Dear design office,

We make drives and retrofit kits for feed axes on milling and packaging machines, and sell them through dealers. We now need the motor to go with them: a permanent magnet servo motor with a keyed shaft, a single-turn absolute encoder and two turnable M23 connectors, one for power and one for signals. We expect to take 5,000 a year.

It must hold 12 N m at a standstill without a fan, give 43 N m for acceleration and reach 5,000 rpm. Cogging should stay below 0.2 N m from peak to peak. Our drive supplies 13.2 A continuously and 59 A briefly (crest values) from a DC link that is normally 600 V but ranges from 540 to 700 V. A belt may pull with 1,000 N at the middle of the shaft end; the bearings should last 20,000 hours at an average of 2,500 rpm.

The machines are already there, so the mounting is fixed: flange 140 mm square, four M10 bolts on a 165 mm circle, pilot 110 j6 and 4 mm high, shaft end 24 k6 x 50 with an 8 x 7 key. Behind the flange face we have 350 mm, and 150 mm above the shaft axis. One fitter lifts the motor, so 16 kg is the limit.

It works in coolant spray (IP65) at up to 40 °C, is stored at down to -20 °C, and may stand with its shaft pointing up. Insulation is class F, with a sensor in the winding for our overheat trip.

Dealers don't know beforehand which way the cables will leave. Each connector must turn by hand through at least 240 degrees and stay where it is put. Dealers also change encoders and connectors on site, with hand tools, and mustn't have to cut or solder a lead.

To leave the dealer his margin we can pay 480 euros, encoder and connectors included.

Kind regards

---

**What the brief fixes, and what is hard**

Flange, pilot and shaft end are given. Three loads size the rest: 12 N m held in still air, 43 N m of peak torque, and 1,000 N across the shaft end. The hard points are heat without a fan, a drive with limited current and voltage, and field service inside a sealed motor.

**Torque from a 140 mm square**

Inside the flange's width I can fit a stator of 128 mm with a bore of 81. The rotor is 80 over its band, which leaves a gap of 0.5, and the stack is 124 long. At 12 N m the gap shear is 12 / (2π x 0.04² x 0.124) = 9.6 kPa, which is modest enough for still air. A stack of half the length would need twice the shear and twice the current density, so each cubic centimetre of copper would give off four times the heat. The brief has room for the length.

I take eight poles. The ring of iron behind the slots is 7.6 thick and carries half a pole's flux, an estimated 1.2 mWb, at 1.2 / (7.6 x 124) = 1.3 T. Four poles would double that flux. The ring would have to be about 15 thick, and the slots would lose half their 14.5 mm depth. The price of eight poles is 333 Hz at top speed, so the stator sheets are only 0.35 thick.

**Turns: current against voltage**

There are 24 slots and twelve coils, each spanning three slots. A phase has four coils in series. With 19 turns a coil and 2.4 mWb a pole, the winding gives about 90 V rms between lines at 1,000 rpm. The drive's 13.2 A crest (9.3 A rms) then makes 1.49 x 9.3 = 13.9 N m with cold magnets, and an estimated 12.8 with warm ones.

Fifteen turns would reach 5,000 rpm on a 540 V link, but 12.8 x 15/19 = 10.1 N m misses the holding torque. I keep 19 turns and accept that full speed needs 90 x 5 x 1.414 = 636 V, in practice 650.

Each turn is three strands of 0.85 wire, 1.7 mm² in all, so the copper carries 5.5 A/mm². With 1.34 kg of copper that makes about 110 W when hot. I estimate that the case sheds 4 W/K on a machine that conducts heat and 2.4 W/K on one that doesn't: a rise of 28 or 46 K.

**A rotor that doesn't cog or burst**

Thirty-two magnets lie in four rings on a core of 72. Each sheet's poles sit 3.75 degrees off its key, and the two middle packs are turned over. North and south poles are shifted a further 1.875 degrees in opposite directions. The poles therefore take four steps of a quarter slot, from one kind of sheet. The estimate is 0.11 N m of cogging.

At 5,000 rpm the 0.57 kg of magnets pull the glass band with about 950 N, or 950 / (0.3 x 124) = 25.5 MPa, under a tenth of what cured glass tape bears.

**Flange and body in one casting**

A tube with a bolted-on front flange would add a joint, a register and screws beside the four M10 bolts. One casting carries pilot, front bearing and stator, and saves those parts; the price asks for that.

The price also rules out grinding the stator. It goes in as stamped, 0.14 to 0.29 tight, in a housing warmed to 180 °C. At the tight end the 4.5 mm wall is stretched by 0.29 / 128, up to about 150 MPa, and more in the cold. That needs A356 in temper T6, with a yield of 210 MPa. The flange is 13 thick beside that thin wall, and ordinary pressure castings blister in such a heat treatment, so the housing is cast in a gravity die. So is the rear shield, for its heavy screw ribs and bearing hub. Long walls have 0.6 degrees of draft, and most machined faces 1 mm of stock.

Rear cover and box lid have walls of about 3 mm and no such stress. They are pressure die cast in A380.

**Shaft and bearings under belt pull**

The load acts 47 ahead of the front bearing's middle, and the bearings are 180 apart. The front one carries 1,000 x 227 / 180 = 1,260 N, and about 1,290 N with its share of the rotor's weight. A 6206 with a rating of 19.5 kN lasts (19.5 / 1.29)³ = 3,450 million turns, or 23,000 hours at 2,500 rpm. The 6204 at the rear sees 260 N.

The front bearing is held both ways by shoulders and circlips. The rear one floats on a wave spring of 190 N, which carries the 46 N rotor when the shaft points up. Its push is too small to count in the front bearing's life.

The C45 shaft is weakest at its keyway. Taking only the 20 mm circle that fits beneath it, 43 N m and the belt make about 54 MPa. Doubled for the notch, that is under half the 250 or so that C45 bears in endless bending.

**Encoder and connectors that a dealer can change**

The encoder is a bought 56 mm unit on a 1:10 taper, drawn on by one M5 screw and forced off by an M10 x 1 bolt. Bolted rigidly to the shield, it would take the shaft's runout in its own bearings. A cross of 0.3 mm spring steel holds its body against turning and yields along the shaft.

The terminal box sits over the encoder barrel. Over the stator, the same depth of box would lift the connectors by 15 mm and leave about 2 mm of the 150.

The phase leads pass through a grommet in the bearing wall to a keyed socket clipped in the box. A latched plug joins it to the power connector, on leads long enough to hold the lid aside. The signal harness plugs into a board on the encoder's back. The M23 receptacles are bought as sets, each with a disc spring that gives about 2.2 N m of friction.

**Keeping coolant out**

The lip of the 30 mm shaft seal runs at π x 0.03 x 5,000 / 60 = 7.9 m/s in a housing that can pass 100 °C, so it is FKM, and its track on the shaft is induction hardened to 55 HRC before it is ground. O-rings close shield, cover, connector feet and swivels. A 1 mm gasket under the lid is squeezed to 0.8 by metal pads.

**Assembly order**

The wound, impregnated stator drops into the hot housing. Once that has cooled, the front bearing and its circlip follow. The magnetised, balanced rotor enters on a guide, then come the shield, the shaft seal, the encoder, the lid with its connectors, and the cover.

**Check against the brief**

- 12 N m at a standstill: to be tested; the estimate is 12.8 with warm magnets. It falls with speed, as the iron alone loses about 140 W at 5,000 rpm.
- 43 N m peak: to be tested; without saturation 59 A would make 12.8 x 59 / 13.2 = 57. The shaft carries it at 54 MPa. That the loosest stator seat does when hot isn't shown: its grip at the trip is to be tested.
- 5,000 rpm: missed on the normal 600 V link, which gives about 4,600; 540 V gives 4,200. From 650 V the speed is reached with only 14 V to spare, so the torque left there is to be tested. Fewer turns don't cure it, as a winding that makes just 12 N m still needs 636 x 12 / 12.8 = 596 V before any load. So I ask the buyer: can the drive weaken the field from 4,200 rpm up, or will 4,200 do? The model that follows has no cure for the missing speed, and the buyer's answer holds up its release.
- Cogging below 0.2 N m: to be tested.
- Bearings, 20,000 hours: met by load rating, 23,000; grease life to be tested.
- Flange, pilot and shaft end: met, 140 square with four 11 mm holes on 165, 110 j6 x 4, and 24 k6 x 50 with an 8 x 7 key.
- 350 behind the flange: met, 313 to the cover and 317 with the signal connector turned rearward. That leaves 33 for its cable plug. A straight M23 plug and its cable's bend need more, so this direction is missed: the connector must move forward, unless the buyer can do without it.
- 150 above the axis: met, 133.
- 16 kg: met, 14.
- IP65: to be tested.
- Up to 40 °C: to be tested with the holding torque. The motor data set the trip to 140 °C in the winding, and it mustn't be set higher, because the loosest fit loses its grip once housing and stator are both at about 137 °C. How far these two stay below that when the winding trips is to be tested as well. A housing past 100 °C burns a hand: a hot-surface sign, 40 mm wide, is glued on behind the rating plate, and the manual must demand a mesh guard that lets air through wherever an operator can reach the motor.
- Storage at -20 °C: met for the wall, at an estimated 175 of 210 MPa. With the tightest fit, the skin at the roots of the corner ribs yields once; whether repeated cold cracks it has to be worked out.
- Shaft up: met for the bearings, as the spring keeps at least an estimated 70 N against 46. Coolant can then stand over the seal, so IP65 is to be tested this way up too.
- Class F and winding sensor: 155 °C is met by wire, liners and thermistor; the resin has yet to be specified. At a standstill the sensor's phase can be the one without current, so hot spot and trip are to be tested there.
- Connectors turn 240 degrees by hand: met, 270 each, with about 60 N at the shell's mouth. The signal connector must be swung aside before the power connector can pass. That they stay put on an estimated 2.2 N m of friction is to be tested.
- Service without cutting or soldering a lead: met, by plugs and a ring terminal.
- Service with hand tools: met for taking the encoder off and on. Its angle and motor data, trip included, must then be set again; how a dealer does so has to be settled before release. Missed for a single connector: its 24 mm spring doesn't pass the 21 mm hole in the lid, and fitting it takes a press for 560 N. The lid with both connectors can be changed by hand, so I supply it in that state as a spare part, with its leads, plugs and a new gasket. Whether that will do is a further question to the buyer, still open. One lid screw lies under the power connector, which is turned away first.
- 480 euros: not costed; that has to be done for 5,000 a year. The single front casting, the unground stator and the bought encoder and connectors serve it.

design.py (build123d, millimetres) builds the pieces and their assembly, and ends with product, the parts list, where each made piece names the folder of its shop programs. Its other words: bodies: what moves as one, the first standing still; joins: how the copies of a body hold; joints: a tree, each at 0 in the pose drawn; after: joints that move first; holds_by: the pair that keeps a setting, or hand, or load; stops: copies that meet at the end of a range; cables: drawn only; order: each copy with the way it comes from, and how far; show: about six seconds of the product at work; stands: false if it is held, hung or bolted down; mounted: what a wall, door or bench holds; in_place: wound, tied or threaded where it sits; yearly: how many are made in a year; spec: the ratings, loads, sizes and flows of such a product; drives: what moves each axis; tolerances: datums, sizes and fits that matter, by piece. Part 1 of 3:

FILE: design.py
"""Permanent magnet servo motor, frame 090: 12 N m, 5,000 rpm, optical encoder, two turnable M23 connectors."""
import math
from functools import cache

from build123d import *

# Pieces on the motor's axis are drawn with z along the shaft, y up, and z = 0 in the flange face.

# Castings
DRAFT = 0.6  # long walls
SHORT_DRAFT = 3  # ribs, pockets and pins
STOCK, GRAVITY_STOCK = 0.5, 1  # left on faces that are machined: pressure die, gravity die
LEAD_IN = 0.5
EDGE_BREAK = 0.3  # on the cut edges of housing and shield that a hand meets
TAPS = {3: (0.5, 2.5), 4: (0.7, 3.3), 5: (0.8, 4.2), 6: (1, 5), 8: (1.25, 6.8)}  # pitch, core drill
CLEAR = {3: 3.4, 4: 4.5, 5: 5.5, 6: 6.6}  # ISO 273 medium

# Flange: the bolt circle of IEC 60072 FF165, with a 110 j6 pilot
FLANGE, FLANGE_CORNER, FLANGE_T, FLANGE_EDGE, FACE_EDGE = 140, 12, 13, 0.5, 0.8
PILOT_D, PILOT_H = 110, 4
BOLT_CIRCLE, BOLT_HOLE = 165, 11
RECESS_D, RECESS_Z, HUB_D, HUB_Z = 99, -10, 55, -1  # the hub stands back from the shaft's shoulder, so that a coupling turns clear
WEB_COUNT, WEB_W, WEB_H = 8, 3, 4
PIT_D, PIT_DEPTH, PIT_R, PIT_ANGLES = 3, 2, 32, (-62, 62)  # two small blind holes in the recess

# Ribbed body
BODY_Z, TUBE_D, FLATS = -200, 137, 138
SIDE_FLAT, TOP_FLAT = 49, 46
CORNER_RIB, CORNER_RIB_FOOT = (41, 61.8), (45.5, 49)
BODY_SCREW_R, BODY_SCREW_ANGLE, SCREW_RIB_R = 70, 36, 6
BODY_SCREW_L, BODY_THREAD, BODY_DRILL = 20, 15, 19
LOW_HEAD = 4  # DIN 7984 M6
BODY_BLEND, SIDE_CROWN = 1.5, 0.3
MARK_D, MARK_DEPTH, MARK_Z = 8, 0.3, (-172, -24)  # round die marks on a corner rib
PLATE_FRAME, PLATE_AT, FRAME_W, FRAME_H = (88, 41), (-65, -3), 1.5, 0.7  # rim round the rating plate: z, y
RATING_PLATE, RATING_CORNER = (80, 33, 0.3), 1.5
HOT_SIGN, HOT_SIGN_Z = (40, 2, 0.2), -155  # triangle behind the rating plate: side, corner radius, thickness
DOWEL_D, DOWEL_L, DOWEL_AT, DOWEL_IN = 3, 10, (38, 57.5), 6

# Inside the housing
FRONT_WALL_Z, BOSS_D, BOSS_Z = -15, 72, -37
HOLLOW_D, HOLLOW_Z = 109, -8  # cores out the heavy ring behind the pilot
REGISTER_D, REGISTER_L, POCKET_D, POCKET_Z = 130, 9, 123, -28
SEAL_D, SEAL_W, SEAL_Z, THROAT_D = 47, 7, -8.5, 43  # DIN 3760 seal 30 x 47 x 7
FRONT_BEARING, FRONT_BEARING_Z, FRONT_RELIEF_D = (30, 62, 16), -14, 54  # 6206
BORE_CLIP = (65, 2, 2.15)  # DIN 472 62 x 2: groove, ring, groove width

# Stator
STATOR_D, STATOR_BORE, SHRINK = 128, 81, 0.14  # drawn at its loosest fit
STATOR_SEAT, STATOR_RIM = [-0.04, 0], [0, 0.11]  # as bored and as stamped, 0.14 to 0.29 tight when cold: the loosest lets go once housing and stator are both at about 137 C, so the grip at the overheat trip is to be tested
STACK_Z, SHEET_T, SHEETS = -42, 0.35, 354  # thin sheets, for 333 Hz at top speed
STACK_L = SHEETS * SHEET_T
SLOTS, TOOTH_W, SLOT_MOUTH, SLOT_NECK_R, SLOT_FLOOR_R, SLOT_CORNER = 24, 5.6, 3, 42, 56.5, 2
NOTCHES, NOTCH_W, NOTCH_DEPTH = 4, 3.6, 1.5  # they line up the stack, and clock it in the gripper that lowers it into the housing
LINER_T, LINER_PROUD, WEDGE_T, WEDGE_LAP = 0.5, 3, 0.5, 3.5  # the wedge's legs lap inside the liner
RESIN = 0.15  # film under liners, wedges and magnets
CUFF_D, CUFF_T, CUFF_W, CUFF_LAP = 122.3, 0.25, 18, 15  # its ends lap by so many degrees
CUFF_TUCK, CUFF_FLAT = 0.2, 0.3  # its second half is rolled so much tighter, after a short flat
COIL_SPAN, BUNDLE_D, BUNDLE_BEND = 3, 8.4, 5
INNER_TIER, OUTER_TIER = (47.6, 18.5), (56.5, 9)  # end turns: radius, height over the stack
COIL_START, COIL_FINISH = -7, 7  # where a coil's wire enters and leaves its rear end turn, degrees from the middle
LEAD_D = 2.6  # over the sleeve of a phase lead, or of a coil's three strands
LINK_RUN, STAR_RUN = [(50, 2), (51, 9), (56, 6)], [(52, 4)]  # the links lie over one another like shingles: radius, height over the end turns

# Rotor
CORE_D, CORE_BORE, CORE_KEY, KEY_PLAY = 72, 34, (6, 2), 0.03
CORE_T, CORE_SHEETS, CORE_PRESS = 0.5, 248, 0.06  # the rotor's flux is steady, so its sheets are thicker
CORE_FIT = [-0.03, 0.04]  # the bore as stamped, 0.01 to 0.1 tight: the loosest holds 400 N m, the tightest stretches the hub by 0.3%
CORE_L = CORE_SHEETS * CORE_T
TONGUE_Y = CORE_BORE / 2 + 0.2 - CORE_KEY[1]
POLES, MAGNET_RINGS, MAGNET_ARC, MAGNET_T, BAND_T = 8, 4, 31.5, 3.7, 0.3
RIB_H, RIB_PLAY = 0.8, 0.1  # ribs on the core's rim locate the magnets
SKEW = 360 / SLOTS / 4  # the poles lie this far off the tongue; a pack that is turned over is half a slot out of step, against cogging
POLE_SHIFT = SKEW / 2  # north poles lie so far ahead and south poles behind, against the cogging at half a slot's pitch
PACKS = (1, -1, -1, 1)  # which way up each ring of magnets has its sheets
WINDOW_R, SPOKE_W = (22.5, 30.5), 4.5
BALANCE_D, BALANCE_T, BALANCE_HOLES, BALANCE_HOLE, BALANCE_R = 78, 3, 12, 10, 29
ROTOR_D = CORE_D + 2 * (MAGNET_T + BAND_T)

# Shaft end: DIN 748 24 k6 x 50, DIN 6885 keyway, DIN 332 centre thread M8
END_D, END_L, END_THREAD, END_DRILL = 24, 50, 19, 25
CENTRES = {8: 12.2, 5: 7}  # by thread, the 60 degree cones that carry the shaft while it is ground
KEY, KEY_DEPTH, KEY_Z = (8, 7, 40), 4, 25
K_FIT, TIGHT = 0.01, 0.02
KEYWAY_W = KEY[0] - TIGHT  # P9
SHAFT_CLIP = (28.6, 1.5, 1.6)  # DIN 471 30 x 1.5: groove, ring, groove width
ABUTMENT_D, COLLAR_D, COLLAR_L, NECK_D, TAIL_D = 36, 39, 5, 26, 16
REAR_BEARING, REAR_BEARING_Z = (20, 47, 14), -195  # 6204
TAPER_D, TAPER_Z, TAPER_L, TAPER_THREAD, TAPER_DRILL = 12, -224, 16, 14, 18  # 1:10
TAPER_END_D = TAPER_D - TAPER_L / 10

# Rear shield
SHIELD_Z, CONE_D, CONE_Z, CONE_BLEND = -208, 129, -214, 2
BARREL_D, BARREL_Z, BARREL_BORE = 107, -302, 98
COVER_SCREW_R, COVER_SCREW_ANGLE, EAR_R = 54, 60, 5
COVER_SCREW_L, COVER_THREAD, COVER_DRILL = 12, 10, 13
SPIGOT_L, SPIGOT_BORE, SPIGOT_PLAY = 8, 121, 0.04
REAR_WALL, REAR_HUB_D, REAR_HUB_Z, TAIL_HOLE = (-207, -212), 56, (-194, -215), 30
WAVE_SPRING, WAVE_SPRING_FREE = (46.6, 36, 0.6, 2.2), 3.5  # outside, bore, sheet, working height; free height
NECK_POCKET_R, NECK_POCKET_W, NECK_POCKET_ARC, NECK_POCKET_Z = 56, 7, 44, -214
LEAD_WINDOW, LEAD_WINDOW_Y = (32, 12), 37.7  # the winding's socket passes through its grommet
GROMMET_WALL, GROMMET_LIP, GROMMET_PLAY = 1.2, 1.2, 0.7
ARM_SCREW_AT, ARM_BOSS_D, ARM_BOSS_Z, ARM_FACED = (36.5, 7.5), 7, -217, (31, 46.5)  # the bosses are faced between these radii
COVER_REGISTER_D, COVER_REGISTER_L = 100, 7
BIG_RING, COVER_RING = (126.5, 2), (97, 1.5)  # O-rings: bore, cord
BIG_GROOVE, COVER_GROOVE = (126.8, 2.65, 3), (97.6, 2, 2.2)  # floor, width, from the joint face

# Terminal box and lid
BOX_W, BOX_Z, BOX_TOP, BOX_CORNER, BOX_WALL = 55, (-301.5, -213.5), 72.5, 3, 4
BOX_L, BOX_MID = BOX_Z[1] - BOX_Z[0], sum(BOX_Z) / 2
LID_SCREWS, LID_SCREW_L, LID_THREAD, LID_DRILL = (45, 78), 12, 8, 10.5
BOX_WINDOW, BOX_WINDOW_Z = (34, 24), (-279, -235)
EARTH_AT, EARTH_BOSS_D, EARTH_Y, EARTH_THREAD = (-16.5, -257), 9, 61, 8  # x, z
COUPLER, COUPLER_PITCH, SOCKET_L, PLUG_L, SILO = (24, 7.5), 5.7, 22, 12, (4.4, 9)  # across, high; the plug's silos: across, long
COUPLER_X, COUPLER_Z, PAD_Y, PAD_W = 9, -246, 55.5, 8  # the socket's wire end, and the pad that it lies on
CLIP_T, CLIP_W, CLIP_SCREW_X, CLIP_BARB = 0.5, 7, -7, 0.5
GASKET_T, GASKET_GAP = 1, 0.8  # the sheet, and the height of the pads that the lid is screwed down on
LID_Y = BOX_TOP + GASKET_GAP
LID_RIM, LID_DECK, LID_INSET, LID_WALL, LID_NOTCH, LID_EDGE = 4.5, 11.5, 1.5, 3, 4, 0.7
LID_PAD, LID_BOSS = 3, 6  # pad and box boss reach so far in from each screw
GASKET_NOTCH, LID_STOCK = LID_PAD + 0.2, GASKET_GAP + 0.2
SIGNAL_AT, SIGNAL_SEAT = (-10, -21), 13.5  # x, z from the lid's middle; height of the seat
POWER_AT, POWER_SEAT = (10, 19), 12

# Rear cover
COVER_Z, COVER_RIM, COVER_FACE_D, COVER_FOOT_D, COVER_WALL = -312, 4, 88, 97, 3
COVER_RIBS, COVER_RIB_W = 24, 2
BUTTON_D, BUTTON_H, DIMPLE_D = 19, 1, 4
PANEL_D, PANEL_DEPTH = 83, 0.4  # the face is sunk inside a narrow rim
PRY_D, PRY_DEPTH, PRY_R = 10, 1.5, 56  # notches in the joint face for a screwdriver, above and below

# Connectors: M23 x 1 angled receptacles on 28 mm flanges
FOOT, FOOT_T, FOOT_HOLES, FOOT_COLLAR, FOOT_COLLAR_L, FOOT_HOLE = 28, 3, 22.6, 20.8, 7, 21
FOOT_THREAD, FOOT_DRILL, LID_BOSS_Z = 6, 7.5, 2.5
FOOT_RING, FOOT_RING_SEAT, FOOT_SCREW_L = (21, 1.5), (25, 1.2), 8
ELBOW_D, ELBOW_STEM, ELBOW_BORE, ELBOW_ROOM, NECK_OD = 28, 17, 13, 21, 22
CAP_WALL, CAP_TOP, CAP_SEAM = 1.7, 3, 0.4  # the back cap closes the barrel
SIGNAL_H, SIGNAL_AXIS, SIGNAL_TURN = 43.5, 27.5, -39
POWER_H, POWER_AXIS, POWER_TURN = 37, 21.5, 0
SHELL_D, SHELL_BORE, SHELL_X, MOUTH_X, COLLAR_OD = 23, 20, 20, 38, 26
POWER_SHELL_X, POWER_CONE_D, POWER_NOSE = 26, 27.5, 4  # the power elbow's painted cone reaches further; plain length ahead of its thread
SHELL_RING, SHELL_RING_X = (22, 1.5), 22.9  # the O-ring on which the signal plug's nut closes
SHELL_KEY = (2.4, 1.1)  # the rib in each shell that lets a plug in one way only: wide, high
SWIVEL, STOP_R, STOP_D, STOP_ARC, STOP_ANGLE = 270, 11, 2, 30, 25  # each stop lug points at the other connector
SWIVEL_RING, SWIVEL_CLIP = (14.5, 1.5), (16.2, 1, 1.1)
SWIVEL_DISC, SWIVEL_DISC_FREE = (24, 17.2, 0.8, 0.95), 1.25  # outside, bore, sheet, working height; free height: 560 N, 2.2 N m of friction
SWIVEL_SHIM = (24, 17, 1)  # DIN 988
INSERT_X, SKIRT_X = (21, 30), 13  # the skirt gives each crimp barrel a chamber of its own
PIN_X, EARTH_PIN_X = 35, 36.8  # the earth pin makes first and breaks last
SIGNAL_PINS = [(6.5, 40 * i) for i in range(9)] + [(2.5, 120 * i + 90) for i in range(3)]  # radius, angle
# M23 size 1 power face, 3 + earth + 4, keyed; its pins lie on even circles
POWER_PINS, EARTH_PIN = [(5.5, 210 + 60 * i) for i in range(3)], (0, 0)  # U, V, W
PILOT_PINS = [(6.3, a) for a in (25, 65, 115, 155)]  # the inner two for the thermistor, the outer two for a brake

# Encoder, torque arm and feedback board
ENCODER_D, ENCODER_Z, ENCODER_L, ENCODER_HUB, ENCODER_SCREW_R = 56, -227, 33, 18, 23
ENCODER_SCREW_Z, ENCODER_SCREW_L, FORCING_D, FORCING_L = -248, 20, 10, 7
ARM_T, ARM_W, ARM_BEND, ARM_STEP, ARM_TIP, ARM_HOLE = 0.3, 24, 1.8, 31, 41.5, 20  # middle and wings
ARM_FOOT_W, ARM_FOOT_STEP, ARM_TOE, ARM_RISE, ARM_SLOT = 28, 15, 25.5, 5, 1.5  # its two feet on the encoder
SMALL_SCREW_L, EARTH_SCREW_L = 5, 8  # M3, M4
STANDOFF_L, BOARD_D, BOARD_T, BOARD_HOLE = 6, 58, 1.6, 11
BOARD_Z = ENCODER_Z - ENCODER_L - STANDOFF_L
HARNESS_SOCKET, OPTICS_SOCKET = (8, (0, 17)), (9, (0, -13))  # ways at 2 mm pitch, place on the board

UP, DOWN = (Align.CENTER, Align.CENTER, Align.MIN), (Align.CENTER, Align.CENTER, Align.MAX)


def polar(r, angle):
    return r * math.cos(math.radians(angle)), r * math.sin(math.radians(angle))


def slope(angle):
    return math.tan(math.radians(angle))


def mirrored(x, y):
    return [(x, y), (-x, y), (-x, -y), (x, -y)]


def level(y):
    """A level plane at height y, facing up; its sketch axes are x and -z."""
    return Plane((0, y, 0), x_dir=(1, 0, 0), z_dir=(0, 1, 0))


def outline(corners, plane=Plane.XY):
    """A polygon; a corner with a third number is rounded by it."""
    area = sum(a[0] * b[1] - a[1] * b[0] for a, b in zip(corners, corners[1:] + corners[:1]))
    with BuildSketch(plane) as sketch:
        Polygon(*[c[:2] for c in corners][:: 1 if area > 0 else -1], align=None)
        for x, y, radius in (c for c in corners if len(c) == 3):
            fillet(sketch.vertices().sort_by_distance((x, y, 0))[0], radius)
    return sketch.sketch


def section(corners):
    """Half a section through the axis, from (radius, z) corners."""
    return outline(corners, Plane.XZ)


def face_in(part, plane):
    """The largest face of a part that lies in a plane."""
    return part.faces().filter_by(plane).filter_by(lambda face: plane.contains(face.center(), 0.01)).sort_by(SortBy.AREA)[-1]


def drilling(d, depth, thread=0, thread_depth=0):
    """A blind hole that goes down from z = 0 and ends in the drill's point; a thread is drawn at its major diameter."""
    mouth = [(thread / 2, 0), (thread / 2, -thread_depth), (d / 2, -thread_depth)] if thread else [(d / 2, 0)]
    with BuildPart() as hole:
        revolve(section([(0, 0), *mouth, (d / 2, -depth), (0, -depth - d / 2 * slope(20))]), Axis.Z)
    return hole.part


def tapping(thread, thread_depth, depth):
    return drilling(TAPS[thread][1], depth, thread, thread_depth)


BOLTS = mirrored(*polar(BOLT_CIRCLE / 2, 45))
BOLT_SEAT_Z = -FLANGE_T - (FLANGE / 2 - BOLTS[0][0]) * slope(DRAFT)  # the flange's back, at a bolt
BODY_SCREWS = mirrored(*polar(BODY_SCREW_R, BODY_SCREW_ANGLE))
COVER_SCREWS = mirrored(*polar(COVER_SCREW_R, COVER_SCREW_ANGLE))
LID_HOLES = mirrored(LID_SCREWS[0] / 2, LID_SCREWS[1] / 2)
FOOT_SCREWS = mirrored(FOOT_HOLES / 2, FOOT_HOLES / 2)
SLOT_PITCH = 360 / SLOTS
NOTCH_ANGLE = 270 + SLOT_PITCH / 2  # each notch lies behind a tooth
NOTCH_R = STATOR_D / 2 - NOTCH_DEPTH
ARM_SCREWS = mirrored(*ARM_SCREW_AT)
ENCODER_SCREWS = mirrored(*polar(ENCODER_SCREW_R, 65))
CLIP_Z = COUPLER_Z - SOCKET_L / 2
BOARD_SCREWS = [polar(ENCODER_SCREW_R, a) for a in (30, 150, 270)]
PILOT_END, HUB_FACE, JOINT, BARREL_END = (Plane.XY.offset(z) for z in (PILOT_H, HUB_Z, BODY_Z, BARREL_Z))
BOX_RIM = level(BOX_TOP)
SEATS = [((SIGNAL_AT[0], -SIGNAL_AT[1]), SIGNAL_SEAT), ((POWER_AT[0], -POWER_AT[1]), POWER_SEAT)]  # on the lid


# ---------------------------------------------------------------- castings


def body_outline():
    """The ribbed section of the body. Every flank leans away from the die's parting at x = 0."""
    tube, flat, lean = TUBE_D / 2, FLATS / 2, slope(SHORT_DRAFT)
    sx, sy = BODY_SCREWS[0]
    nx, ny = polar(SCREW_RIB_R, 90 - SHORT_DRAFT)
    with BuildSketch() as quarter:
        Circle(tube)
        add(outline([(0, 0), (flat, 0), (flat, SIDE_FLAT / 2), (0, SIDE_FLAT / 2 + flat * lean)]))
        add(outline([(0, 0), (TOP_FLAT / 2 + flat * lean, 0), (TOP_FLAT / 2, flat - TOP_FLAT / 2 * slope(DRAFT)), (0, flat)]))
        add(outline([(0, 0), CORNER_RIB_FOOT, CORNER_RIB, (0, CORNER_RIB[1] + CORNER_RIB[0] * lean)]))
        with Locations((sx, sy)):
            Circle(SCREW_RIB_R)
        add(outline([(sx, sy), (sx + nx, sy + ny), (sx + nx - 15, sy + ny + 15 * lean), (sx - 15, sy)]))
        Rectangle(FLANGE, FLANGE, align=Align.MIN, mode=Mode.INTERSECT)
        corners = [v for v in quarter.vertices() if min(v.X, v.Y) > 1 and math.dist((v.X, v.Y), (sx + nx, sy + ny)) > 0.1]
        roots = [v for v in corners if abs(math.hypot(v.X, v.Y) - tube) < 0.01]
        tips = [(v.X, v.Y, 0) for v in corners if v not in roots]
        fillet(roots, BODY_BLEND + 1)
        fillet([quarter.vertices().sort_by_distance(tip)[0] for tip in tips], 1.2)
        mirror(about=Plane.XZ)
        mirror(about=Plane.YZ)
    return quarter.sketch


def cast_bore(z):
    """The housing's cored radius at z."""
    return POCKET_D / 2 + (POCKET_Z - z) * slope(DRAFT)


def housing_room():
    """What the core forms: stator room and bearing boss."""
    seat, z = FRONT_BEARING[1] / 2 - GRAVITY_STOCK, FRONT_BEARING_Z - GRAVITY_STOCK
    return [(0, BODY_Z - 1), (cast_bore(BODY_Z - 1), BODY_Z - 1), (cast_bore(HOLLOW_Z), HOLLOW_Z, 2.5), (HOLLOW_D / 2 + 0.5, HOLLOW_Z, 2.5),
            (HOLLOW_D / 2 - 0.5, FRONT_WALL_Z, 3), (BOSS_D / 2 + 1, FRONT_WALL_Z, 2.5), (BOSS_D / 2, BOSS_Z, 1), (seat + 0.2, BOSS_Z), (seat - 0.4, z), (FRONT_RELIEF_D / 2 - GRAVITY_STOCK, z), (FRONT_RELIEF_D / 2 - GRAVITY_STOCK - 0.1, z + 2),
            (THROAT_D / 2 - GRAVITY_STOCK, z + 2), (THROAT_D / 2 - GRAVITY_STOCK - 0.2, SEAL_Z + GRAVITY_STOCK), (0, SEAL_Z + GRAVITY_STOCK)]


@cache
def housing_casting():
    """Flange and body in one casting, with their machining stock."""
    back = Plane((FLANGE / 2, 0, -FLANGE_T), z_dir=(slope(DRAFT), 0, -1))  # the flange's back has draft too
    with BuildPart() as body:
        extrude(Pos(0, 0, BODY_Z - GRAVITY_STOCK) * body_outline(), amount=-BODY_Z - FLANGE_T / 2, dir=(0, 0, 1))
        with Locations(back):
            Box(4 * FLANGE, 4 * FLANGE, 3, align=DOWN)
        fillet(body.faces().sort_by(SortBy.AREA)[-2:].sort_by(Axis.Z)[0].inner_wires()[0].edges(), BODY_BLEND)
        with BuildSketch():
            RectangleRounded(FLATS + 0.6, FLATS + 0.6, FLANGE_CORNER)
        extrude(amount=2 * BODY_Z, mode=Mode.INTERSECT)
    with BuildPart() as half:
        with BuildSketch(Plane.XY.offset(-FLANGE_T - 2)):
            RectangleRounded(FLANGE + 7 * slope(DRAFT), FLANGE + 7 * slope(DRAFT), FLANGE_CORNER)
        extrude(amount=FLANGE_T + 2 + GRAVITY_STOCK, taper=DRAFT)
        split(bisect_by=back, keep=Keep.BOTTOM)
        chamfer(half.faces().sort_by(Axis.Z)[0].edges(), FLANGE_EDGE)
        chamfer(half.faces().sort_by(Axis.Z)[-1].edges(), GRAVITY_STOCK + FACE_EDGE)
        add(body.part)
        split(bisect_by=Plane.YZ)
    with BuildPart() as casting:
        add(half.part)
        mirror(about=Plane.YZ)
        revolve(section([(0, 0), (PILOT_D / 2 + GRAVITY_STOCK + 0.2, 0), (PILOT_D / 2 + GRAVITY_STOCK, PILOT_H + GRAVITY_STOCK), (0, PILOT_H + GRAVITY_STOCK)]), Axis.Z)
        top, seal, hub = PILOT_H + 1, SEAL_D / 2 - GRAVITY_STOCK, HUB_Z + GRAVITY_STOCK
        revolve(section([(0, top), (RECESS_D / 2, top), (RECESS_D / 2 - 2, RECESS_Z, 1.5), (HUB_D / 2 + 0.6, RECESS_Z, 1.2), (HUB_D / 2, hub), (seal + 0.1, hub),
                         (seal - 0.3, SEAL_Z + GRAVITY_STOCK), (0, SEAL_Z + GRAVITY_STOCK)]), Axis.Z, mode=Mode.SUBTRACT)
        with BuildSketch(Plane.XY.offset(RECESS_Z - 0.5)):
            with PolarLocations((RECESS_D + HUB_D) / 4, WEB_COUNT):
                Rectangle((RECESS_D - HUB_D) / 2 + 3, WEB_W + 0.8)
        extrude(amount=WEB_H + 0.5, taper=5)
        revolve(section(housing_room()), Axis.Z, mode=Mode.SUBTRACT)
        with Locations(*[(*polar(PIT_R, a), RECESS_Z) for a in PIT_ANGLES]):
            Cone(PIT_D / 2 - 0.15, PIT_D / 2, PIT_DEPTH, align=DOWN, mode=Mode.SUBTRACT)
        crown = [(-FLATS / 2 + 1, 0), (-FLATS / 2, SIDE_FLAT / 2 - 2), (-FLATS / 2 - SIDE_CROWN, 0), (-FLATS / 2, 2 - SIDE_FLAT / 2)]
        extrude(outline(crown, Plane.XY.offset(-FLANGE_T / 2)), amount=BODY_Z - GRAVITY_STOCK + FLANGE_T / 2)
        (ax, ay), (bx, by) = CORNER_RIB, CORNER_RIB_FOOT
        with Locations(*[Plane((-(ax + bx) / 2, (ay + by) / 2, z), z_dir=(by - ay, bx - ax, 0)) for z in MARK_Z]):
            Cone(MARK_D / 2 - MARK_DEPTH, MARK_D / 2 + MARK_DEPTH, 2 * MARK_DEPTH, mode=Mode.SUBTRACT)
        with BuildSketch(Plane((FLATS / 2, PLATE_AT[1], PLATE_AT[0]), x_dir=(0, 0, 1), z_dir=(1, 0, 0))):
            RectangleRounded(*PLATE_FRAME, 2.5)
            RectangleRounded(PLATE_FRAME[0] - 2 * FRAME_W, PLATE_FRAME[1] - 2 * FRAME_W, 1, mode=Mode.SUBTRACT)
        extrude(amount=FRAME_H, taper=10)
    return casting.part


def housing_front_bore():
    """Seal seat and throat, from the flange face inward."""
    return [(SEAL_D / 2 + 0.4, HUB_Z), (SEAL_D / 2, HUB_Z - 1), (SEAL_D / 2, SEAL_Z), (THROAT_D / 2, SEAL_Z), (THROAT_D / 2, FRONT_BEARING_Z + 2)]


def housing_stator_bore():
    """Register, stator seat, shoulder and a lead-in for the cuff, from the rear end inward."""
    register, seat, step = REGISTER_D / 2, STATOR_D / 2, BODY_Z + REGISTER_L
    return [(register + 0.6, BODY_Z), (register, BODY_Z + 1.6), (register, step), (seat, step + 2), (seat, STACK_Z), (POCKET_D / 2 + 0.8, STACK_Z), (POCKET_D / 2 - 0.5, STACK_Z + 2.5)]


def housing_bearing_bore():
    seat = FRONT_BEARING[1] / 2
    return [(seat + LEAD_IN, BOSS_Z), (seat, BOSS_Z + LEAD_IN), (seat, FRONT_BEARING_Z), (FRONT_RELIEF_D / 2, FRONT_BEARING_Z),
            (FRONT_RELIEF_D / 2, FRONT_BEARING_Z + 2), (THROAT_D / 2 - 1, FRONT_BEARING_Z + 2)]


def bored(profile):
    """The room that a boring tool clears inside a profile."""
    return section([(0, profile[0][1]), *profile, (0, profile[-1][1])])


def bolt_hole():
    """Countersunk on both sides of the flange."""
    r = BOLT_HOLE / 2
    with BuildPart() as hole:
        revolve(bored([(r + LEAD_IN, 0), (r, -LEAD_IN), (r, BOLT_SEAT_Z + LEAD_IN), (r + 2 * LEAD_IN, BOLT_SEAT_Z - LEAD_IN)]), Axis.Z)
    return hole.part


def make_housing():
    pilot, hub, groove_z = PILOT_D / 2, HUB_D / 2, FRONT_BEARING_Z - FRONT_BEARING[2]
    with BuildPart() as housing:
        add(housing_casting())
        revolve(section([(FLANGE, 0), (pilot, 0, 0.4), (pilot, PILOT_H - LEAD_IN), (pilot - LEAD_IN, PILOT_H), (hub + 3, PILOT_H), (hub + EDGE_BREAK, HUB_Z - 2 * EDGE_BREAK),
                         (hub - EDGE_BREAK, HUB_Z), (0, HUB_Z), (0, 10), (FLANGE, 10)]), Axis.Z, mode=Mode.SUBTRACT)
        split(bisect_by=JOINT)
        for profile in (housing_front_bore(), housing_stator_bore(), housing_bearing_bore()):
            revolve(bored(profile), Axis.Z, mode=Mode.SUBTRACT)
        with Locations((0, 0, groove_z)):
            Cylinder(BORE_CLIP[0] / 2, BORE_CLIP[2], align=DOWN, mode=Mode.SUBTRACT)
        with Locations(*BOLTS):
            add(bolt_hole(), mode=Mode.SUBTRACT)
        with Locations(*[Location((x, y, BODY_Z), (180, 0, 0)) for x, y in BODY_SCREWS]):
            add(tapping(6, BODY_THREAD, BODY_DRILL), mode=Mode.SUBTRACT)
        with Locations(Location((*DOWEL_AT, BODY_Z), (180, 0, 0))):
            add(drilling(DOWEL_D, DOWEL_IN + 1), mode=Mode.SUBTRACT)
        chamfer(face_in(housing, PILOT_END).inner_wires().edges() + face_in(housing, JOINT).outer_wire().edges(), EDGE_BREAK)
    return housing.part


def barrel_r(z):
    return BARREL_D / 2 + (z - BARREL_Z) * slope(DRAFT)


def box_half(z):
    return BOX_W / 2 + (z - BOX_Z[0]) * slope(DRAFT)


def neck_plan(end, inset=0):
    """Seen from above, from the box's front corners to z = end; its sides open toward the plate."""
    start = BOX_Z[1] - BOX_CORNER
    half = lambda z: box_half(start) - inset + (z - start) * slope(SHORT_DRAFT + 1)
    return [(x * half(z), -z) for x, z in ((1, start - 1), (1, end), (-1, end), (-1, start - 1))]


def barrel_outline():
    """The barrel's end, with its four screw ribs."""
    with BuildSketch() as end:
        Circle(BARREL_D / 2)
        with Locations(*COVER_SCREWS):
            Circle(EAR_R)
        fillet([v for v in end.vertices() if abs(math.hypot(v.X, v.Y) - BARREL_D / 2) < 0.01 and abs(v.Y) > 1], 1.5)
    return end.sketch


def notched_corners(wall, boss):
    """The box's plan, drawn in by wall, with a notch that passes each lid screw at the distance boss."""
    x, y, (sx, sy) = BOX_W / 2 - wall, BOX_L / 2 - wall, LID_HOLES[0]
    corner = [(x, sy - boss, 1.2), (sx - boss, sy - boss, LID_NOTCH - 0.5), (sx - boss, y, 1.2)]
    return [(u * a, v * b, r) for u, v in mirrored(1, 1) for a, b, r in corner[:: u * v]]


def notched(wall, boss, plane):
    return outline(notched_corners(wall, boss), plane)


def barrel_room():
    """What the rear half of the die cores out: the encoder's room."""
    end, wall = BARREL_Z - 2, REAR_WALL[1]
    return [(0, end), (BARREL_BORE / 2, end), (BARREL_BORE / 2 - (wall - end) * slope(DRAFT), wall, 1.5), (REAR_HUB_D / 2 + 0.5, wall), (REAR_HUB_D / 2 - 2, REAR_HUB_Z[1]), (0, REAR_HUB_Z[1])]


@cache
def box_room():
    """What the slide cores out: the box and the two windows in its floor."""
    with BuildPart() as room:
        extrude(Pos(0, 0, BOX_MID) * notched(BOX_WALL, LID_BOSS, level(BOX_TOP + 1.5)), amount=-35, taper=1.5)
        revolve(section([(0, BARREL_Z), (barrel_r(BARREL_Z), BARREL_Z), (barrel_r(SHIELD_Z), SHIELD_Z), (0, SHIELD_Z)]), Axis.Z, mode=Mode.SUBTRACT)
        with BuildSketch(level(EARTH_Y)):
            with Locations((EARTH_AT[0], -EARTH_AT[1])):
                Circle(EARTH_BOSS_D / 2)
        extrude(amount=-15, taper=-SHORT_DRAFT, mode=Mode.SUBTRACT)
        with BuildSketch(level(PAD_Y)):
            with Locations(((EARTH_AT[0] + COUPLER_X + COUPLER[0] / 2 - 2) / 2, -CLIP_Z)):
                RectangleRounded(COUPLER_X + COUPLER[0] / 2 - 2 - EARTH_AT[0], PAD_W, 2)
        extrude(amount=-10, taper=-SHORT_DRAFT, mode=Mode.SUBTRACT)
        with BuildSketch(level(EARTH_Y)):
            with Locations(*[(0, -z) for z in BOX_WINDOW_Z]):
                RectangleRounded(*BOX_WINDOW, 5)
        extrude(amount=-25, taper=SHORT_DRAFT)
    return room.part


@cache
def shield_casting():
    """Rear shield, encoder barrel and terminal box in one casting, with their machining stock."""
    rear, front = BOX_Z
    spigot, seat, hub = REGISTER_D / 2 + GRAVITY_STOCK, REAR_BEARING[1] / 2 - GRAVITY_STOCK, REAR_HUB_D / 2
    seat_z = REAR_BEARING_Z - REAR_BEARING[2] - WAVE_SPRING[3] + GRAVITY_STOCK
    with BuildPart() as neck:  # between box and plate, inside the plate's outline
        extrude(Pos(0, 0, SHIELD_Z) * body_outline(), amount=SHIELD_Z - front + BOX_CORNER + 1, dir=(0, 0, -1), taper=-1)
        extrude(outline(neck_plan(SHIELD_Z), level(40)), amount=40, mode=Mode.INTERSECT)
    with BuildPart() as casting:
        extrude(Pos(0, 0, SHIELD_Z) * body_outline(), amount=BODY_Z + GRAVITY_STOCK - SHIELD_Z, dir=(0, 0, 1), taper=1)
        revolve(section([(0, SHIELD_Z), (CONE_D / 2, SHIELD_Z), (barrel_r(CONE_Z) + 0.3, CONE_Z, CONE_BLEND), (barrel_r(CONE_Z) - 0.5, CONE_Z - 4), (0, CONE_Z - 4)]), Axis.Z)
        with Locations(*[(x, y, SHIELD_Z) for x, y in BODY_SCREWS]):
            Cone(8, 6.5, 4, align=DOWN, mode=Mode.SUBTRACT)  # room for the screw heads
        extrude(Pos(0, 0, BARREL_Z - GRAVITY_STOCK) * barrel_outline(), amount=SHIELD_Z - BARREL_Z + GRAVITY_STOCK, dir=(0, 0, 1), taper=-DRAFT)
        extrude(outline([(x * box_half(z), -z, BOX_CORNER) for x, z in ((1, rear), (1, front), (-1, front), (-1, rear))], level(40)), amount=BOX_TOP + GRAVITY_STOCK - 40)
        add(neck.part)
        tip = BODY_Z + SPIGOT_L + GRAVITY_STOCK
        revolve(section([(0, BODY_Z), (spigot + 0.2, BODY_Z), (spigot, tip), (0, tip)]), Axis.Z)
        revolve(section([(0, tip + 1), (SPIGOT_BORE / 2 + 0.5, tip + 1), (SPIGOT_BORE / 2, BODY_Z - 3, 2), (50, REAR_WALL[0], 3), (hub + 0.7, REAR_WALL[0], 2), (hub, REAR_HUB_Z[0] + GRAVITY_STOCK),
                         (seat + 0.2, REAR_HUB_Z[0] + GRAVITY_STOCK), (seat - 0.4, seat_z), (TAIL_HOLE / 2 - GRAVITY_STOCK, seat_z), (TAIL_HOLE / 2 - GRAVITY_STOCK - 0.3, REAR_HUB_Z[1]), (0, REAR_HUB_Z[1])]), Axis.Z, mode=Mode.SUBTRACT)
        revolve(section(barrel_room()), Axis.Z, mode=Mode.SUBTRACT)
        with BuildSketch(Plane.XY.offset(REAR_WALL[1] + 1)):
            with Locations(*[(x + math.copysign(5, x), y) for x, y in ARM_SCREWS]):
                SlotCenterToCenter(10, ARM_BOSS_D + 0.6)
        extrude(amount=ARM_BOSS_Z - GRAVITY_STOCK - REAR_WALL[1] - 1, taper=SHORT_DRAFT)
        with BuildSketch(Plane.XY.offset(REAR_WALL[0] + 1)):
            with Locations((0, LEAD_WINDOW_Y)):
                SlotOverall(*LEAD_WINDOW)
        extrude(amount=REAR_WALL[1] - REAR_WALL[0] - 1, taper=SHORT_DRAFT, mode=Mode.SUBTRACT)
        with BuildSketch(Plane.XY.offset(NECK_POCKET_Z)):  # cores out the heavy place ahead of the box
            SlotArc(Edge.make_circle(NECK_POCKET_R, start_angle=90 - NECK_POCKET_ARC / 2, end_angle=90 + NECK_POCKET_ARC / 2), NECK_POCKET_W)
        extrude(amount=BODY_Z - NECK_POCKET_Z, dir=(0, 0, 1), taper=-SHORT_DRAFT, mode=Mode.SUBTRACT)
        add(box_room(), mode=Mode.SUBTRACT)
    return casting.part


def shield_spigot():
    """From the spigot's end back to the joint face."""
    r, tip = (REGISTER_D - SPIGOT_PLAY) / 2, BODY_Z + SPIGOT_L
    return [(r - LEAD_IN, tip), (r, tip - LEAD_IN), (r, BODY_Z)]


def shield_bearing_bore():
    r, mouth, floor = REAR_BEARING[1] / 2, REAR_HUB_Z[0], REAR_BEARING_Z - REAR_BEARING[2] - WAVE_SPRING[3]
    return [(r + LEAD_IN, mouth), (r, mouth - LEAD_IN), (r, floor), (TAIL_HOLE / 2, floor), (TAIL_HOLE / 2, REAR_HUB_Z[1] - 0.5)]


def shield_cover_bore():
    r, step = COVER_REGISTER_D / 2, BARREL_Z + COVER_REGISTER_L
    return [(r + 0.4, BARREL_Z), (r, BARREL_Z + 1.2), (r, step), (r - 1.5, step + 1.5)]


def shield_arm_seats():
    """The faces of the four bosses that carry the torque arm."""
    inner, outer = ARM_FACED
    return [(outer + 0.5, ARM_BOSS_Z - GRAVITY_STOCK - 0.5), (outer, ARM_BOSS_Z), (inner, ARM_BOSS_Z)]


def make_rear_shield():
    tip, (floor, width, gap) = BODY_Z + SPIGOT_L, BIG_GROOVE
    with BuildPart() as shield:
        add(shield_casting())
        revolve(section([(0, REAR_HUB_Z[0]), (REAR_HUB_D / 2 + 3, REAR_HUB_Z[0]), (REAR_HUB_D / 2 + 3, tip), *shield_spigot(), (FLANGE, BODY_Z), (FLANGE, tip + 5), (0, tip + 5)]), Axis.Z, mode=Mode.SUBTRACT)
        revolve(section([(floor / 2, BODY_Z + gap), (FLANGE, BODY_Z + gap), (FLANGE, BODY_Z + gap + width), (floor / 2, BODY_Z + gap + width)]), Axis.Z, mode=Mode.SUBTRACT)
        split(bisect_by=BARREL_END)
        split(bisect_by=BOX_RIM, keep=Keep.BOTTOM)
        for profile in (shield_bearing_bore(), shield_cover_bore(), shield_arm_seats()):
            revolve(bored(profile), Axis.Z, mode=Mode.SUBTRACT)
        with Locations(*[(x, y, BODY_Z) for x, y in BODY_SCREWS]):
            Cylinder(CLEAR[6] / 2, BODY_Z - SHIELD_Z + 1, align=DOWN, mode=Mode.SUBTRACT)
        with Locations((*DOWEL_AT, BODY_Z)):
            add(drilling(DOWEL_D + 0.2, DOWEL_L - DOWEL_IN + 1), mode=Mode.SUBTRACT)
        with Locations(*[(x, y, ARM_BOSS_Z) for x, y in ARM_SCREWS]):
            Cylinder(3 / 2, REAR_WALL[0] - ARM_BOSS_Z + 1, align=UP, mode=Mode.SUBTRACT)
        with Locations(*[Location((x, y, BARREL_Z), (180, 0, 0)) for x, y in COVER_SCREWS]):
            add(tapping(4, COVER_THREAD, COVER_DRILL), mode=Mode.SUBTRACT)
        with Locations(*[Location((x, BOX_TOP, BOX_MID + z), (-90, 0, 0)) for x, z in LID_HOLES]):
            add(tapping(3, LID_THREAD, LID_DRILL), mode=Mode.SUBTRACT)
        with Locations(Location((EARTH_AT[0], EARTH_Y, EARTH_AT[1]), (-90, 0, 0))):
            add(tapping(4, EARTH_THREAD, EARTH_THREAD + 2.5), mode=Mode.SUBTRACT)
        with Locations(Location((CLIP_SCREW_X, PAD_Y, CLIP_Z), (-90, 0, 0))):
            Cylinder(3 / 2, PAD_Y - BARREL_BORE / 2 + 3, align=DOWN, mode=Mode.SUBTRACT)
        joint, end, rim = (face_in(shield, plane) for plane in (JOINT, BARREL_END, BOX_RIM))
        chamfer([edge for face in (joint, end, rim) for edge in face.outer_wire().edges()] + rim.inner_wires().sort_by(SortBy.LENGTH)[-1].edges(), EDGE_BREAK)
    return shield.part


COVER_SPIGOT_L = COVER_REGISTER_L - 0.5


@cache
def cover_casting():
    rim, spigot, tip = BARREL_Z - COVER_RIM, COVER_REGISTER_D / 2 + STOCK, BARREL_Z + COVER_SPIGOT_L + STOCK
    face, foot = COVER_FACE_D / 2, COVER_FOOT_D / 2
    with BuildPart() as rib:
        extrude(outline([(face - 2, COVER_Z + 0.6), (face + 1, COVER_Z + 0.6), (BARREL_D / 2 - 1.2, rim - 1.5), (BARREL_D / 2 - 1, rim + 1), (face - 2, rim + 1)], Plane.XZ), amount=COVER_RIB_W, both=True)
        extrude(outline([(y * (COVER_RIB_W / 2 + (z - rim + 2) * slope(5)), z) for y, z in ((1, COVER_Z), (1, rim + 1), (-1, rim + 1), (-1, COVER_Z))], Plane.YZ), amount=BARREL_D, mode=Mode.INTERSECT)
    with BuildPart() as casting:
        with Locations(Location((0, 0, rim), (0, 0, 180 / COVER_RIBS))):
            Cone(BARREL_D / 2 - 0.15, BARREL_D / 2, COVER_RIM + STOCK, align=UP)
        with Locations(*[Location((x, y, rim), (0, 0, math.degrees(math.atan2(-y, -x)))) for x, y in COVER_SCREWS]):
            Cone(EAR_R - 0.15, EAR_R, COVER_RIM + STOCK, align=UP)
        fillet(casting.edges().filter_by(lambda edge: edge.geom_type not in (GeomType.CIRCLE, GeomType.LINE)), 1.5)
        revolve(section([(0, COVER_Z - BUTTON_H + 0.8), (DIMPLE_D / 2, COVER_Z - BUTTON_H), (BUTTON_D / 2 - 0.3, COVER_Z - BUTTON_H), (BUTTON_D / 2, COVER_Z + PANEL_DEPTH),
                         (PANEL_D / 2 - 0.2, COVER_Z + PANEL_DEPTH), (PANEL_D / 2, COVER_Z), (face, COVER_Z, 1), (foot + 0.7, rim + 1), (foot + 0.7, BARREL_Z), (spigot + 0.2, BARREL_Z), (spigot, tip), (0, tip)]), Axis.Z)
        with Locations(*[Rot(0, 0, a) for i in range(COVER_RIBS) if (a := 360 * i / COVER_RIBS) % 180 not in (COVER_SCREW_ANGLE, 180 - COVER_SCREW_ANGLE)]):
            add(rib.part)
        revolve(section([(0, tip), (foot - 2.3, tip), (foot - 2.9, rim + 1, 2), (face - 1.5, COVER_Z + COVER_WALL, 2), (0, COVER_Z + COVER_WALL)]), Axis.Z, mode=Mode.SUBTRACT)
    return casting.part


def cover_spigot():
    r, tip = (COVER_REGISTER_D - 2 * SPIGOT_PLAY) / 2, BARREL_Z + COVER_SPIGOT_L
    return [(r - LEAD_IN, tip), (r, tip - LEAD_IN), (r, BARREL_Z)]


def make_rear_cover():
    tip, (floor, width, gap) = BARREL_Z + COVER_SPIGOT_L, COVER_GROOVE
    with BuildPart() as cover:
        add(cover_casting())
        revolve(section([(0, tip), *cover_spigot(), (FLANGE, BARREL_Z), (FLANGE, tip + 5), (0, tip + 5)]), Axis.Z, mode=Mode.SUBTRACT)
        revolve(section([(floor / 2, BARREL_Z + gap), (FLANGE, BARREL_Z + gap), (FLANGE, BARREL_Z + gap + width), (floor / 2, BARREL_Z + gap + width)]), Axis.Z, mode=Mode.SUBTRACT)
        with Locations(*[(x, y, BARREL_Z) for x, y in COVER_SCREWS]):
            Cylinder(CLEAR[4] / 2, COVER_RIM + 1, align=DOWN, mode=Mode.SUBTRACT)
        with Locations((0, PRY_R, BARREL_Z), (0, -PRY_R, BARREL_Z)):
            Cylinder(PRY_D / 2, PRY_DEPTH, align=DOWN, mode=Mode.SUBTRACT)
    return cover.part


LID_CEILING = LID_DECK - LID_WALL


@cache
def lid_room():
    """The lid's underside, with a boss under each screw of the connector feet."""
    with BuildPart() as room:
        extrude(notched(BOX_WALL + 1, LID_NOTCH + 3, Plane.XY.offset(LID_CEILING)), amount=-LID_CEILING - 2, taper=-SHORT_DRAFT)
        for at, _ in SEATS:
            with Locations((*at, LID_BOSS_Z)):
                with Locations(*FOOT_SCREWS):
                    Cone(3, 3.4, LID_CEILING - LID_BOSS_Z, align=UP, mode=Mode.SUBTRACT)
    return room.part


@cache
def lid_casting():
    """Drawn lying on its joint face, with y toward the rear of the motor."""
    with BuildPart() as casting:
        with BuildSketch(Plane.XY.offset(-LID_STOCK)):
            RectangleRounded(BOX_W, BOX_L, BOX_CORNER)
        extrude(amount=LID_RIM + LID_STOCK, taper=2)
        fillet(casting.faces().sort_by(Axis.Z)[-1].edges(), LID_EDGE)
        extrude(notched(LID_INSET + 0.4, LID_NOTCH + 0.4, Plane.XY.offset(LID_DECK)), amount=LID_RIM - LID_DECK, taper=-SHORT_DRAFT)
        for (x, y), height in SEATS:
            with BuildSketch(Plane.XY.offset(LID_RIM)):
                with Locations((x * 1.1, y)):
                    RectangleRounded(FOOT + 1.5 + abs(x) * 0.2, FOOT + 1.5, 3)
            extrude(amount=height + STOCK - LID_RIM, taper=SHORT_DRAFT)
        add(lid_room(), mode=Mode.SUBTRACT)
        for at, height in SEATS:
            with Locations((*at, LID_CEILING)):
                Cone(FOOT_COLLAR / 2 - 0.7, FOOT_COLLAR / 2 - 0.4, height + STOCK - LID_CEILING, align=UP, mode=Mode.SUBTRACT)
    return casting.part

def make_box_lid():
    with BuildPart() as lid:
        add(lid_casting())
        split(bisect_by=Plane.XY.offset(-GASKET_GAP))
        extrude(notched(-BOX_WALL, LID_PAD, Plane.XY), amount=-LID_STOCK, mode=Mode.SUBTRACT)  # the gasket's land; a pad stays at each corner
        with Locations(*[(x, y, LID_RIM) for x, y in LID_HOLES]):
            Cylinder(CLEAR[3] / 2, LID_RIM + LID_STOCK, align=DOWN, mode=Mode.SUBTRACT)
        for at, height in SEATS:
            with Locations((*at, height)):
                Box(FOOT + 8, FOOT + 2, 1, align=UP, mode=Mode.SUBTRACT)
                Cylinder(FOOT_HOLE / 2, height - LID_CEILING, align=DOWN, mode=Mode.SUBTRACT)
                Cylinder(FOOT_RING_SEAT[0] / 2, FOOT_RING_SEAT[1], align=DOWN, mode=Mode.SUBTRACT)
                with Locations(*FOOT_SCREWS):
                    add(tapping(3, FOOT_THREAD, FOOT_DRILL), mode=Mode.SUBTRACT)
    return lid.part


# ---------------------------------------------------------------- rotor

STACK_END = STACK_Z - STACK_L
CORE_END = STACK_Z - CORE_L
BALANCE_Z = (STACK_Z, CORE_END - BALANCE_T)  # each plate lies from here toward the flange
COLLAR_Z = STACK_Z + BALANCE_T
SEAT_END = BALANCE_Z[1] - 6  # the seat runs on, so that a core which is stacked long still carries its plate
CORE_KEYWAY = (STACK_Z - 0.3, SEAT_END - 4)  # centres of its ends; it runs out toward the rear


def shaft_front():
    """From the output end to the collar."""
    end, seat, bearing = (END_D + K_FIT) / 2, (FRONT_BEARING[0] + K_FIT) / 2, FRONT_BEARING_Z - FRONT_BEARING[2]
    return [(end - 1, END_L), (end, END_L - 1), (end, 0), (seat - 1, 0), (seat, -2), (seat, bearing), (ABUTMENT_D / 2, bearing), (ABUTMENT_D / 2, COLLAR_Z + COLLAR_L),
            (COLLAR_D / 2, COLLAR_Z + COLLAR_L - 1.5), (COLLAR_D / 2, COLLAR_Z)]


def shaft_rear():
    """From the encoder's taper to the collar."""
    seat, core, end = (REAR_BEARING[0] + K_FIT) / 2, (CORE_BORE + CORE_PRESS) / 2, REAR_BEARING_Z - REAR_BEARING[2] - 1
    return [(TAPER_END_D / 2, TAPER_Z - TAPER_L), (TAPER_D / 2, TAPER_Z), (TAPER_D / 2, TAPER_Z + 2), (TAIL_D / 2, TAPER_Z + 4), (TAIL_D / 2, end), (seat - 0.8, end), (seat, end + 0.8),
            (seat, REAR_BEARING_Z), (NECK_D / 2, REAR_BEARING_Z), (NECK_D / 2, SEAT_END), (core - 0.6, SEAT_END), (core, SEAT_END + 2), (core, COLLAR_Z), (COLLAR_D / 2, COLLAR_Z)]


def centre_thread(thread, thread_depth, depth):
    r = CENTRES[thread] / 2
    with BuildPart() as hole:
        add(tapping(thread, thread_depth, depth))
        Cone(0, r, r / slope(30), align=DOWN)
    return hole.part


def make_shaft():
    front, rear = shaft_front(), shaft_rear()
    corners = [(0, END_L), *front, *rear[-2::-1], (0, rear[0][1])]
    shoulders = [front[2], front[5], rear[7], rear[12]]
    with BuildPart() as shaft:
        revolve(section([(*c, 0.4) if c in shoulders else c for c in corners]), Axis.Z)
        with Locations((0, 0, FRONT_BEARING_Z)):
            Cylinder(COLLAR_D / 2, SHAFT_CLIP[2], align=UP, mode=Mode.SUBTRACT)
            Cylinder(SHAFT_CLIP[0] / 2, SHAFT_CLIP[2], align=UP)
        with Locations((0, 0, END_L)):
            add(centre_thread(8, END_THREAD, END_DRILL), mode=Mode.SUBTRACT)
        with Locations(Location((0, 0, rear[0][1]), (180, 0, 0))):
            add(centre_thread(5, TAPER_THREAD, TAPER_DRILL), mode=Mode.SUBTRACT)
        with BuildSketch(level(END_D / 2 - KEY_DEPTH)):
            with Locations((0, -KEY_Z)):
                SlotOverall(KEY[2], KEYWAY_W, rotation=90)
        extrude(amount=KEY[1], mode=Mode.SUBTRACT)
        with BuildSketch(level(CORE_BORE / 2 - CORE_KEY[1])):
            SlotCenterPoint((0, -sum(CORE_KEYWAY) / 2), (0, -CORE_KEYWAY[0]), CORE_KEY[0])
        extrude(amount=2 * CORE_KEY[1], mode=Mode.SUBTRACT)
    return shaft.part


def rotor_window():
    """One of the windows that lighten the core, about the x axis."""
    inner, outer, half = *WINDOW_R, 180 / POLES
    side = lambda r: polar(r, half - math.degrees(math.asin(SPOKE_W / 2 / r)))
    (ax, ay), (bx, by) = side(inner), side(outer)
    return [(ax, -ay, 2), (bx, -by, 2), (bx, by, 2), (ax, ay, 2)]


def rotor_bore():
    """The bore with the tongue that keys each sheet to the shaft."""
    with BuildSketch() as bore:
        Circle(CORE_BORE / 2)
        add(outline([(x * (CORE_KEY[0] / 2 - KEY_PLAY), y, 0.4) for x, y in ((1, TONGUE_Y), (1, CORE_BORE), (-1, CORE_BORE), (-1, TONGUE_Y))]), mode=Mode.SUBTRACT)
    return bore.sketch


def pole_offset(i):
    return SKEW + (-1) ** i * POLE_SHIFT


def rotor_rim():
    """Eight seats for the magnets, with a rib between each two."""
    r, half = CORE_D / 2, MAGNET_ARC / 2 + math.degrees(RIB_PLAY / (CORE_D / 2))
    seat = [(r + RIB_H, -half, 0.25), (r, -half, 0.25), (r / math.cos(math.radians(half)), 0, r - 1), (r, half, 0.25), (r + RIB_H, half, 0.25)]
    return [(*polar(reach, 360 * i / POLES + pole_offset(i) + angle), radius) for i in range(POLES) for reach, angle, radius in seat]


def make_rotor_lamination():
    rim, window, bore = outline(rotor_rim()), outline(rotor_window()), rotor_bore()
    with BuildPart() as sheet:
        with BuildSketch():
            add(rim)
            add(bore, mode=Mode.SUBTRACT)
            with PolarLocations(0, POLES, SKEW + 180 / POLES):
                add(window, mode=Mode.SUBTRACT)
        extrude(amount=CORE_T)
    return sheet.part


def balance_bore():
    r = CORE_BORE / 2
    return [(r + LEAD_IN, BALANCE_T), (r, BALANCE_T - LEAD_IN), (r, 0)]


def make_balance_plate():
    """Its ring of holes takes the balancing putty: 53 g mm in any direction."""
    with BuildPart() as plate:
        revolve(section([*balance_bore(), (BALANCE_D / 2, 0), (BALANCE_D / 2, BALANCE_T)]), Axis.Z)
        with PolarLocations(BALANCE_R, BALANCE_HOLES):
            Hole(BALANCE_HOLE / 2)
    return plate.part


MAGNET_L, PACK_SHEETS = CORE_L / MAGNET_RINGS, CORE_SHEETS // MAGNET_RINGS


def make_magnet():
    r = CORE_D / 2
    with BuildPart() as magnet:
        revolve(Rot(0, 0, -MAGNET_ARC / 2) * section([(r + RESIN, 0.1), (r + MAGNET_T, 0.1), (r + MAGNET_T, MAGNET_L - 0.1), (r + RESIN, MAGNET_L - 0.1)]), Axis.Z, MAGNET_ARC)
    return magnet.part


def ring(outside, bore, length):
    with BuildPart() as tube:
        Cylinder(outside / 2, length, align=UP)
        Hole(bore / 2)
    return tube.part


def make_rotor_band():
    return ring(ROTOR_D, ROTOR_D - 2 * BAND_T, CORE_L)


# ---------------------------------------------------------------- stator

SLOT_SHOULDER = SLOT_NECK_R + RESIN  # where liner and wedge begin
LINED = RESIN + LINER_T + 0.02  # from the iron to the room inside the liner


def slot_half(x, inset=0):
    """Half the width of a slot at x, between teeth of even width."""
    return x * slope(SLOT_PITCH / 2) - (TOOTH_W / 2 + inset) / math.cos(math.radians(SLOT_PITCH / 2))


def slot_room(start, inset=0):
    floor = SLOT_FLOOR_R - inset
    return [(start, -slot_half(start, inset)), (floor, -slot_half(floor, inset), SLOT_CORNER - inset), (floor, slot_half(floor, inset), SLOT_CORNER - inset), (start, slot_half(start, inset))]


def slot_corners():
    a, b, c, d = slot_room(SLOT_NECK_R)
    x, y = STATOR_BORE / 2 - 1, SLOT_MOUTH / 2
    return [(x, -y), (SLOT_NECK_R, -y), (*a, 0.3), b, c, (*d, 0.3), (SLOT_NECK_R, y), (x, y)]


def notch_corners():
    y, outside = NOTCH_W / 2, NOTCH_R + NOTCH_W
    return [(NOTCH_R, y, 0.3), (NOTCH_R, -y, 0.3), (outside, -y), (outside, y)]


def make_stator_lamination():
    slot, notch = outline(slot_corners()), outline(notch_corners())
    with BuildPart() as sheet:
        with BuildSketch():
            Circle((STATOR_D + SHRINK) / 2)
            Circle(STATOR_BORE / 2, mode=Mode.SUBTRACT)
            with PolarLocations(0, NOTCHES, NOTCH_ANGLE):
                add(notch, mode=Mode.SUBTRACT)
            with PolarLocations(0, SLOTS):
                add(slot, mode=Mode.SUBTRACT)
        extrude(amount=SHEET_T)
    return sheet.part


LINER_L = STACK_L + 2 * LINER_PROUD


def make_slot_liner():
    with BuildPart() as liner:
        extrude(outline(slot_room(SLOT_SHOULDER, RESIN)), amount=LINER_L)
        extrude(outline(slot_room(SLOT_SHOULDER - 1, RESIN + LINER_T)), amount=LINER_L, mode=Mode.SUBTRACT)
    return liner.part


def wedge_corners():
    """A U that closes the slot: its back lies under the tooth tips, its legs inside the liner."""
    back, inside, tip = SLOT_SHOULDER, SLOT_SHOULDER + WEDGE_T, SLOT_SHOULDER + WEDGE_LAP
    half = [(back, slot_half(back, LINED)), (tip, slot_half(tip, LINED)), (tip, slot_half(tip, LINED + WEDGE_T)), (inside, slot_half(inside, LINED + WEDGE_T))]
    return half + [(x, -y) for x, y in half[::-1]]


def make_slot_wedge():
    with BuildPart() as wedge:
        extrude(outline(wedge_corners()), amount=LINER_L)
    return wedge.part


def make_end_turn_cuff():
    """A strip that parts the end turns from the housing. Its end tucks inside its start, so that it has no slit."""
    r, tight = CUFF_D / 2, CUFF_D / 2 - CUFF_TUCK
    strip = lambda radius: section([(radius - CUFF_T, 0), (radius, 0), (radius, CUFF_W), (radius - CUFF_T, CUFF_W)])
    with BuildPart() as cuff:
        revolve(strip(r), Axis.Z, 180)
        extrude(Rot(0, 0, 180) * strip(r), amount=CUFF_FLAT, dir=(0, -1, 0))
        revolve(Pos(-CUFF_TUCK, -CUFF_FLAT) * Rot(0, 0, 180) * strip(tight), Axis((-CUFF_TUCK, -CUFF_FLAT, 0), (0, 0, 1)), 180 + CUFF_LAP)
    return cuff.part


COIL_HALF = COIL_SPAN * SLOT_PITCH / 2


def end_turn(tier, way):
    """The bundle from one slot of a coil to the other, over the stack's end at z = 0."""
    r, high = tier
    leg = lambda side, z: (*polar(INNER_TIER[0], side * COIL_HALF), way * z)
    bow = [(*polar(r, a), way * high) for a in ((-7.5, 7.5) if tier == INNER_TIER else (-12, 0, 12))]
    with BuildPart() as turn:
        with BuildLine() as path:
            FilletPolyline(leg(-1, LINER_PROUD + 0.3), leg(-1, high), *bow, leg(1, high), leg(1, LINER_PROUD + 0.3), radius=BUNDLE_BEND)
        with BuildSketch(Plane.XY.offset(way * (LINER_PROUD + 0.3))):
            with Locations(polar(INNER_TIER[0], -COIL_HALF)):
                Circle(BUNDLE_D / 2)
        sweep(path=path.line)
    return turn.part


@cache
def make_coil():
    """19 turns of 3 x 0.85 wire over three slots, about the stack's middle. One end lies in the inner tier and one in the outer, so every second coil is turned end for end."""
    start, tip = SLOT_SHOULDER + WEDGE_T + 0.02, SLOT_SHOULDER + WEDGE_LAP + 0.02
    between_legs = [(x, slot_half(x, LINED + WEDGE_T + 0.02)) for x in (tip, start)]
    side = outline(slot_room(tip, LINED) + between_legs + [(x, -y) for x, y in between_legs[::-1]])
    with BuildPart() as coil:
        for angle in (-COIL_HALF, COIL_HALF):
            extrude(Rot(0, 0, angle) * side, amount=LINER_L / 2 + 0.8, both=True)
        add(Pos(0, 0, STACK_L / 2) * end_turn(OUTER_TIER, 1))
        add(Pos(0, 0, -STACK_L / 2) * end_turn(INNER_TIER, -1))
    return coil.part


def make_thermistor():
    """In its sleeve, pressed onto an end turn that runs along y."""
    with BuildPart() as sensor:
        with BuildSketch(Plane.XY.offset(BUNDLE_D / 2 - 1)):
            RectangleRounded(4, 8, 1)
        extrude(amount=3)
        Cylinder(BUNDLE_D / 2 + 0.02, 10, rotation=(90, 0, 0), mode=Mode.SUBTRACT)
    return sensor.part


# ---------------------------------------------------------------- encoder, torque arm, board

ARM_DROP = ARM_BOSS_Z - ENCODER_Z - ARM_T - ARM_RISE  # the wings lie this far ahead of the middle
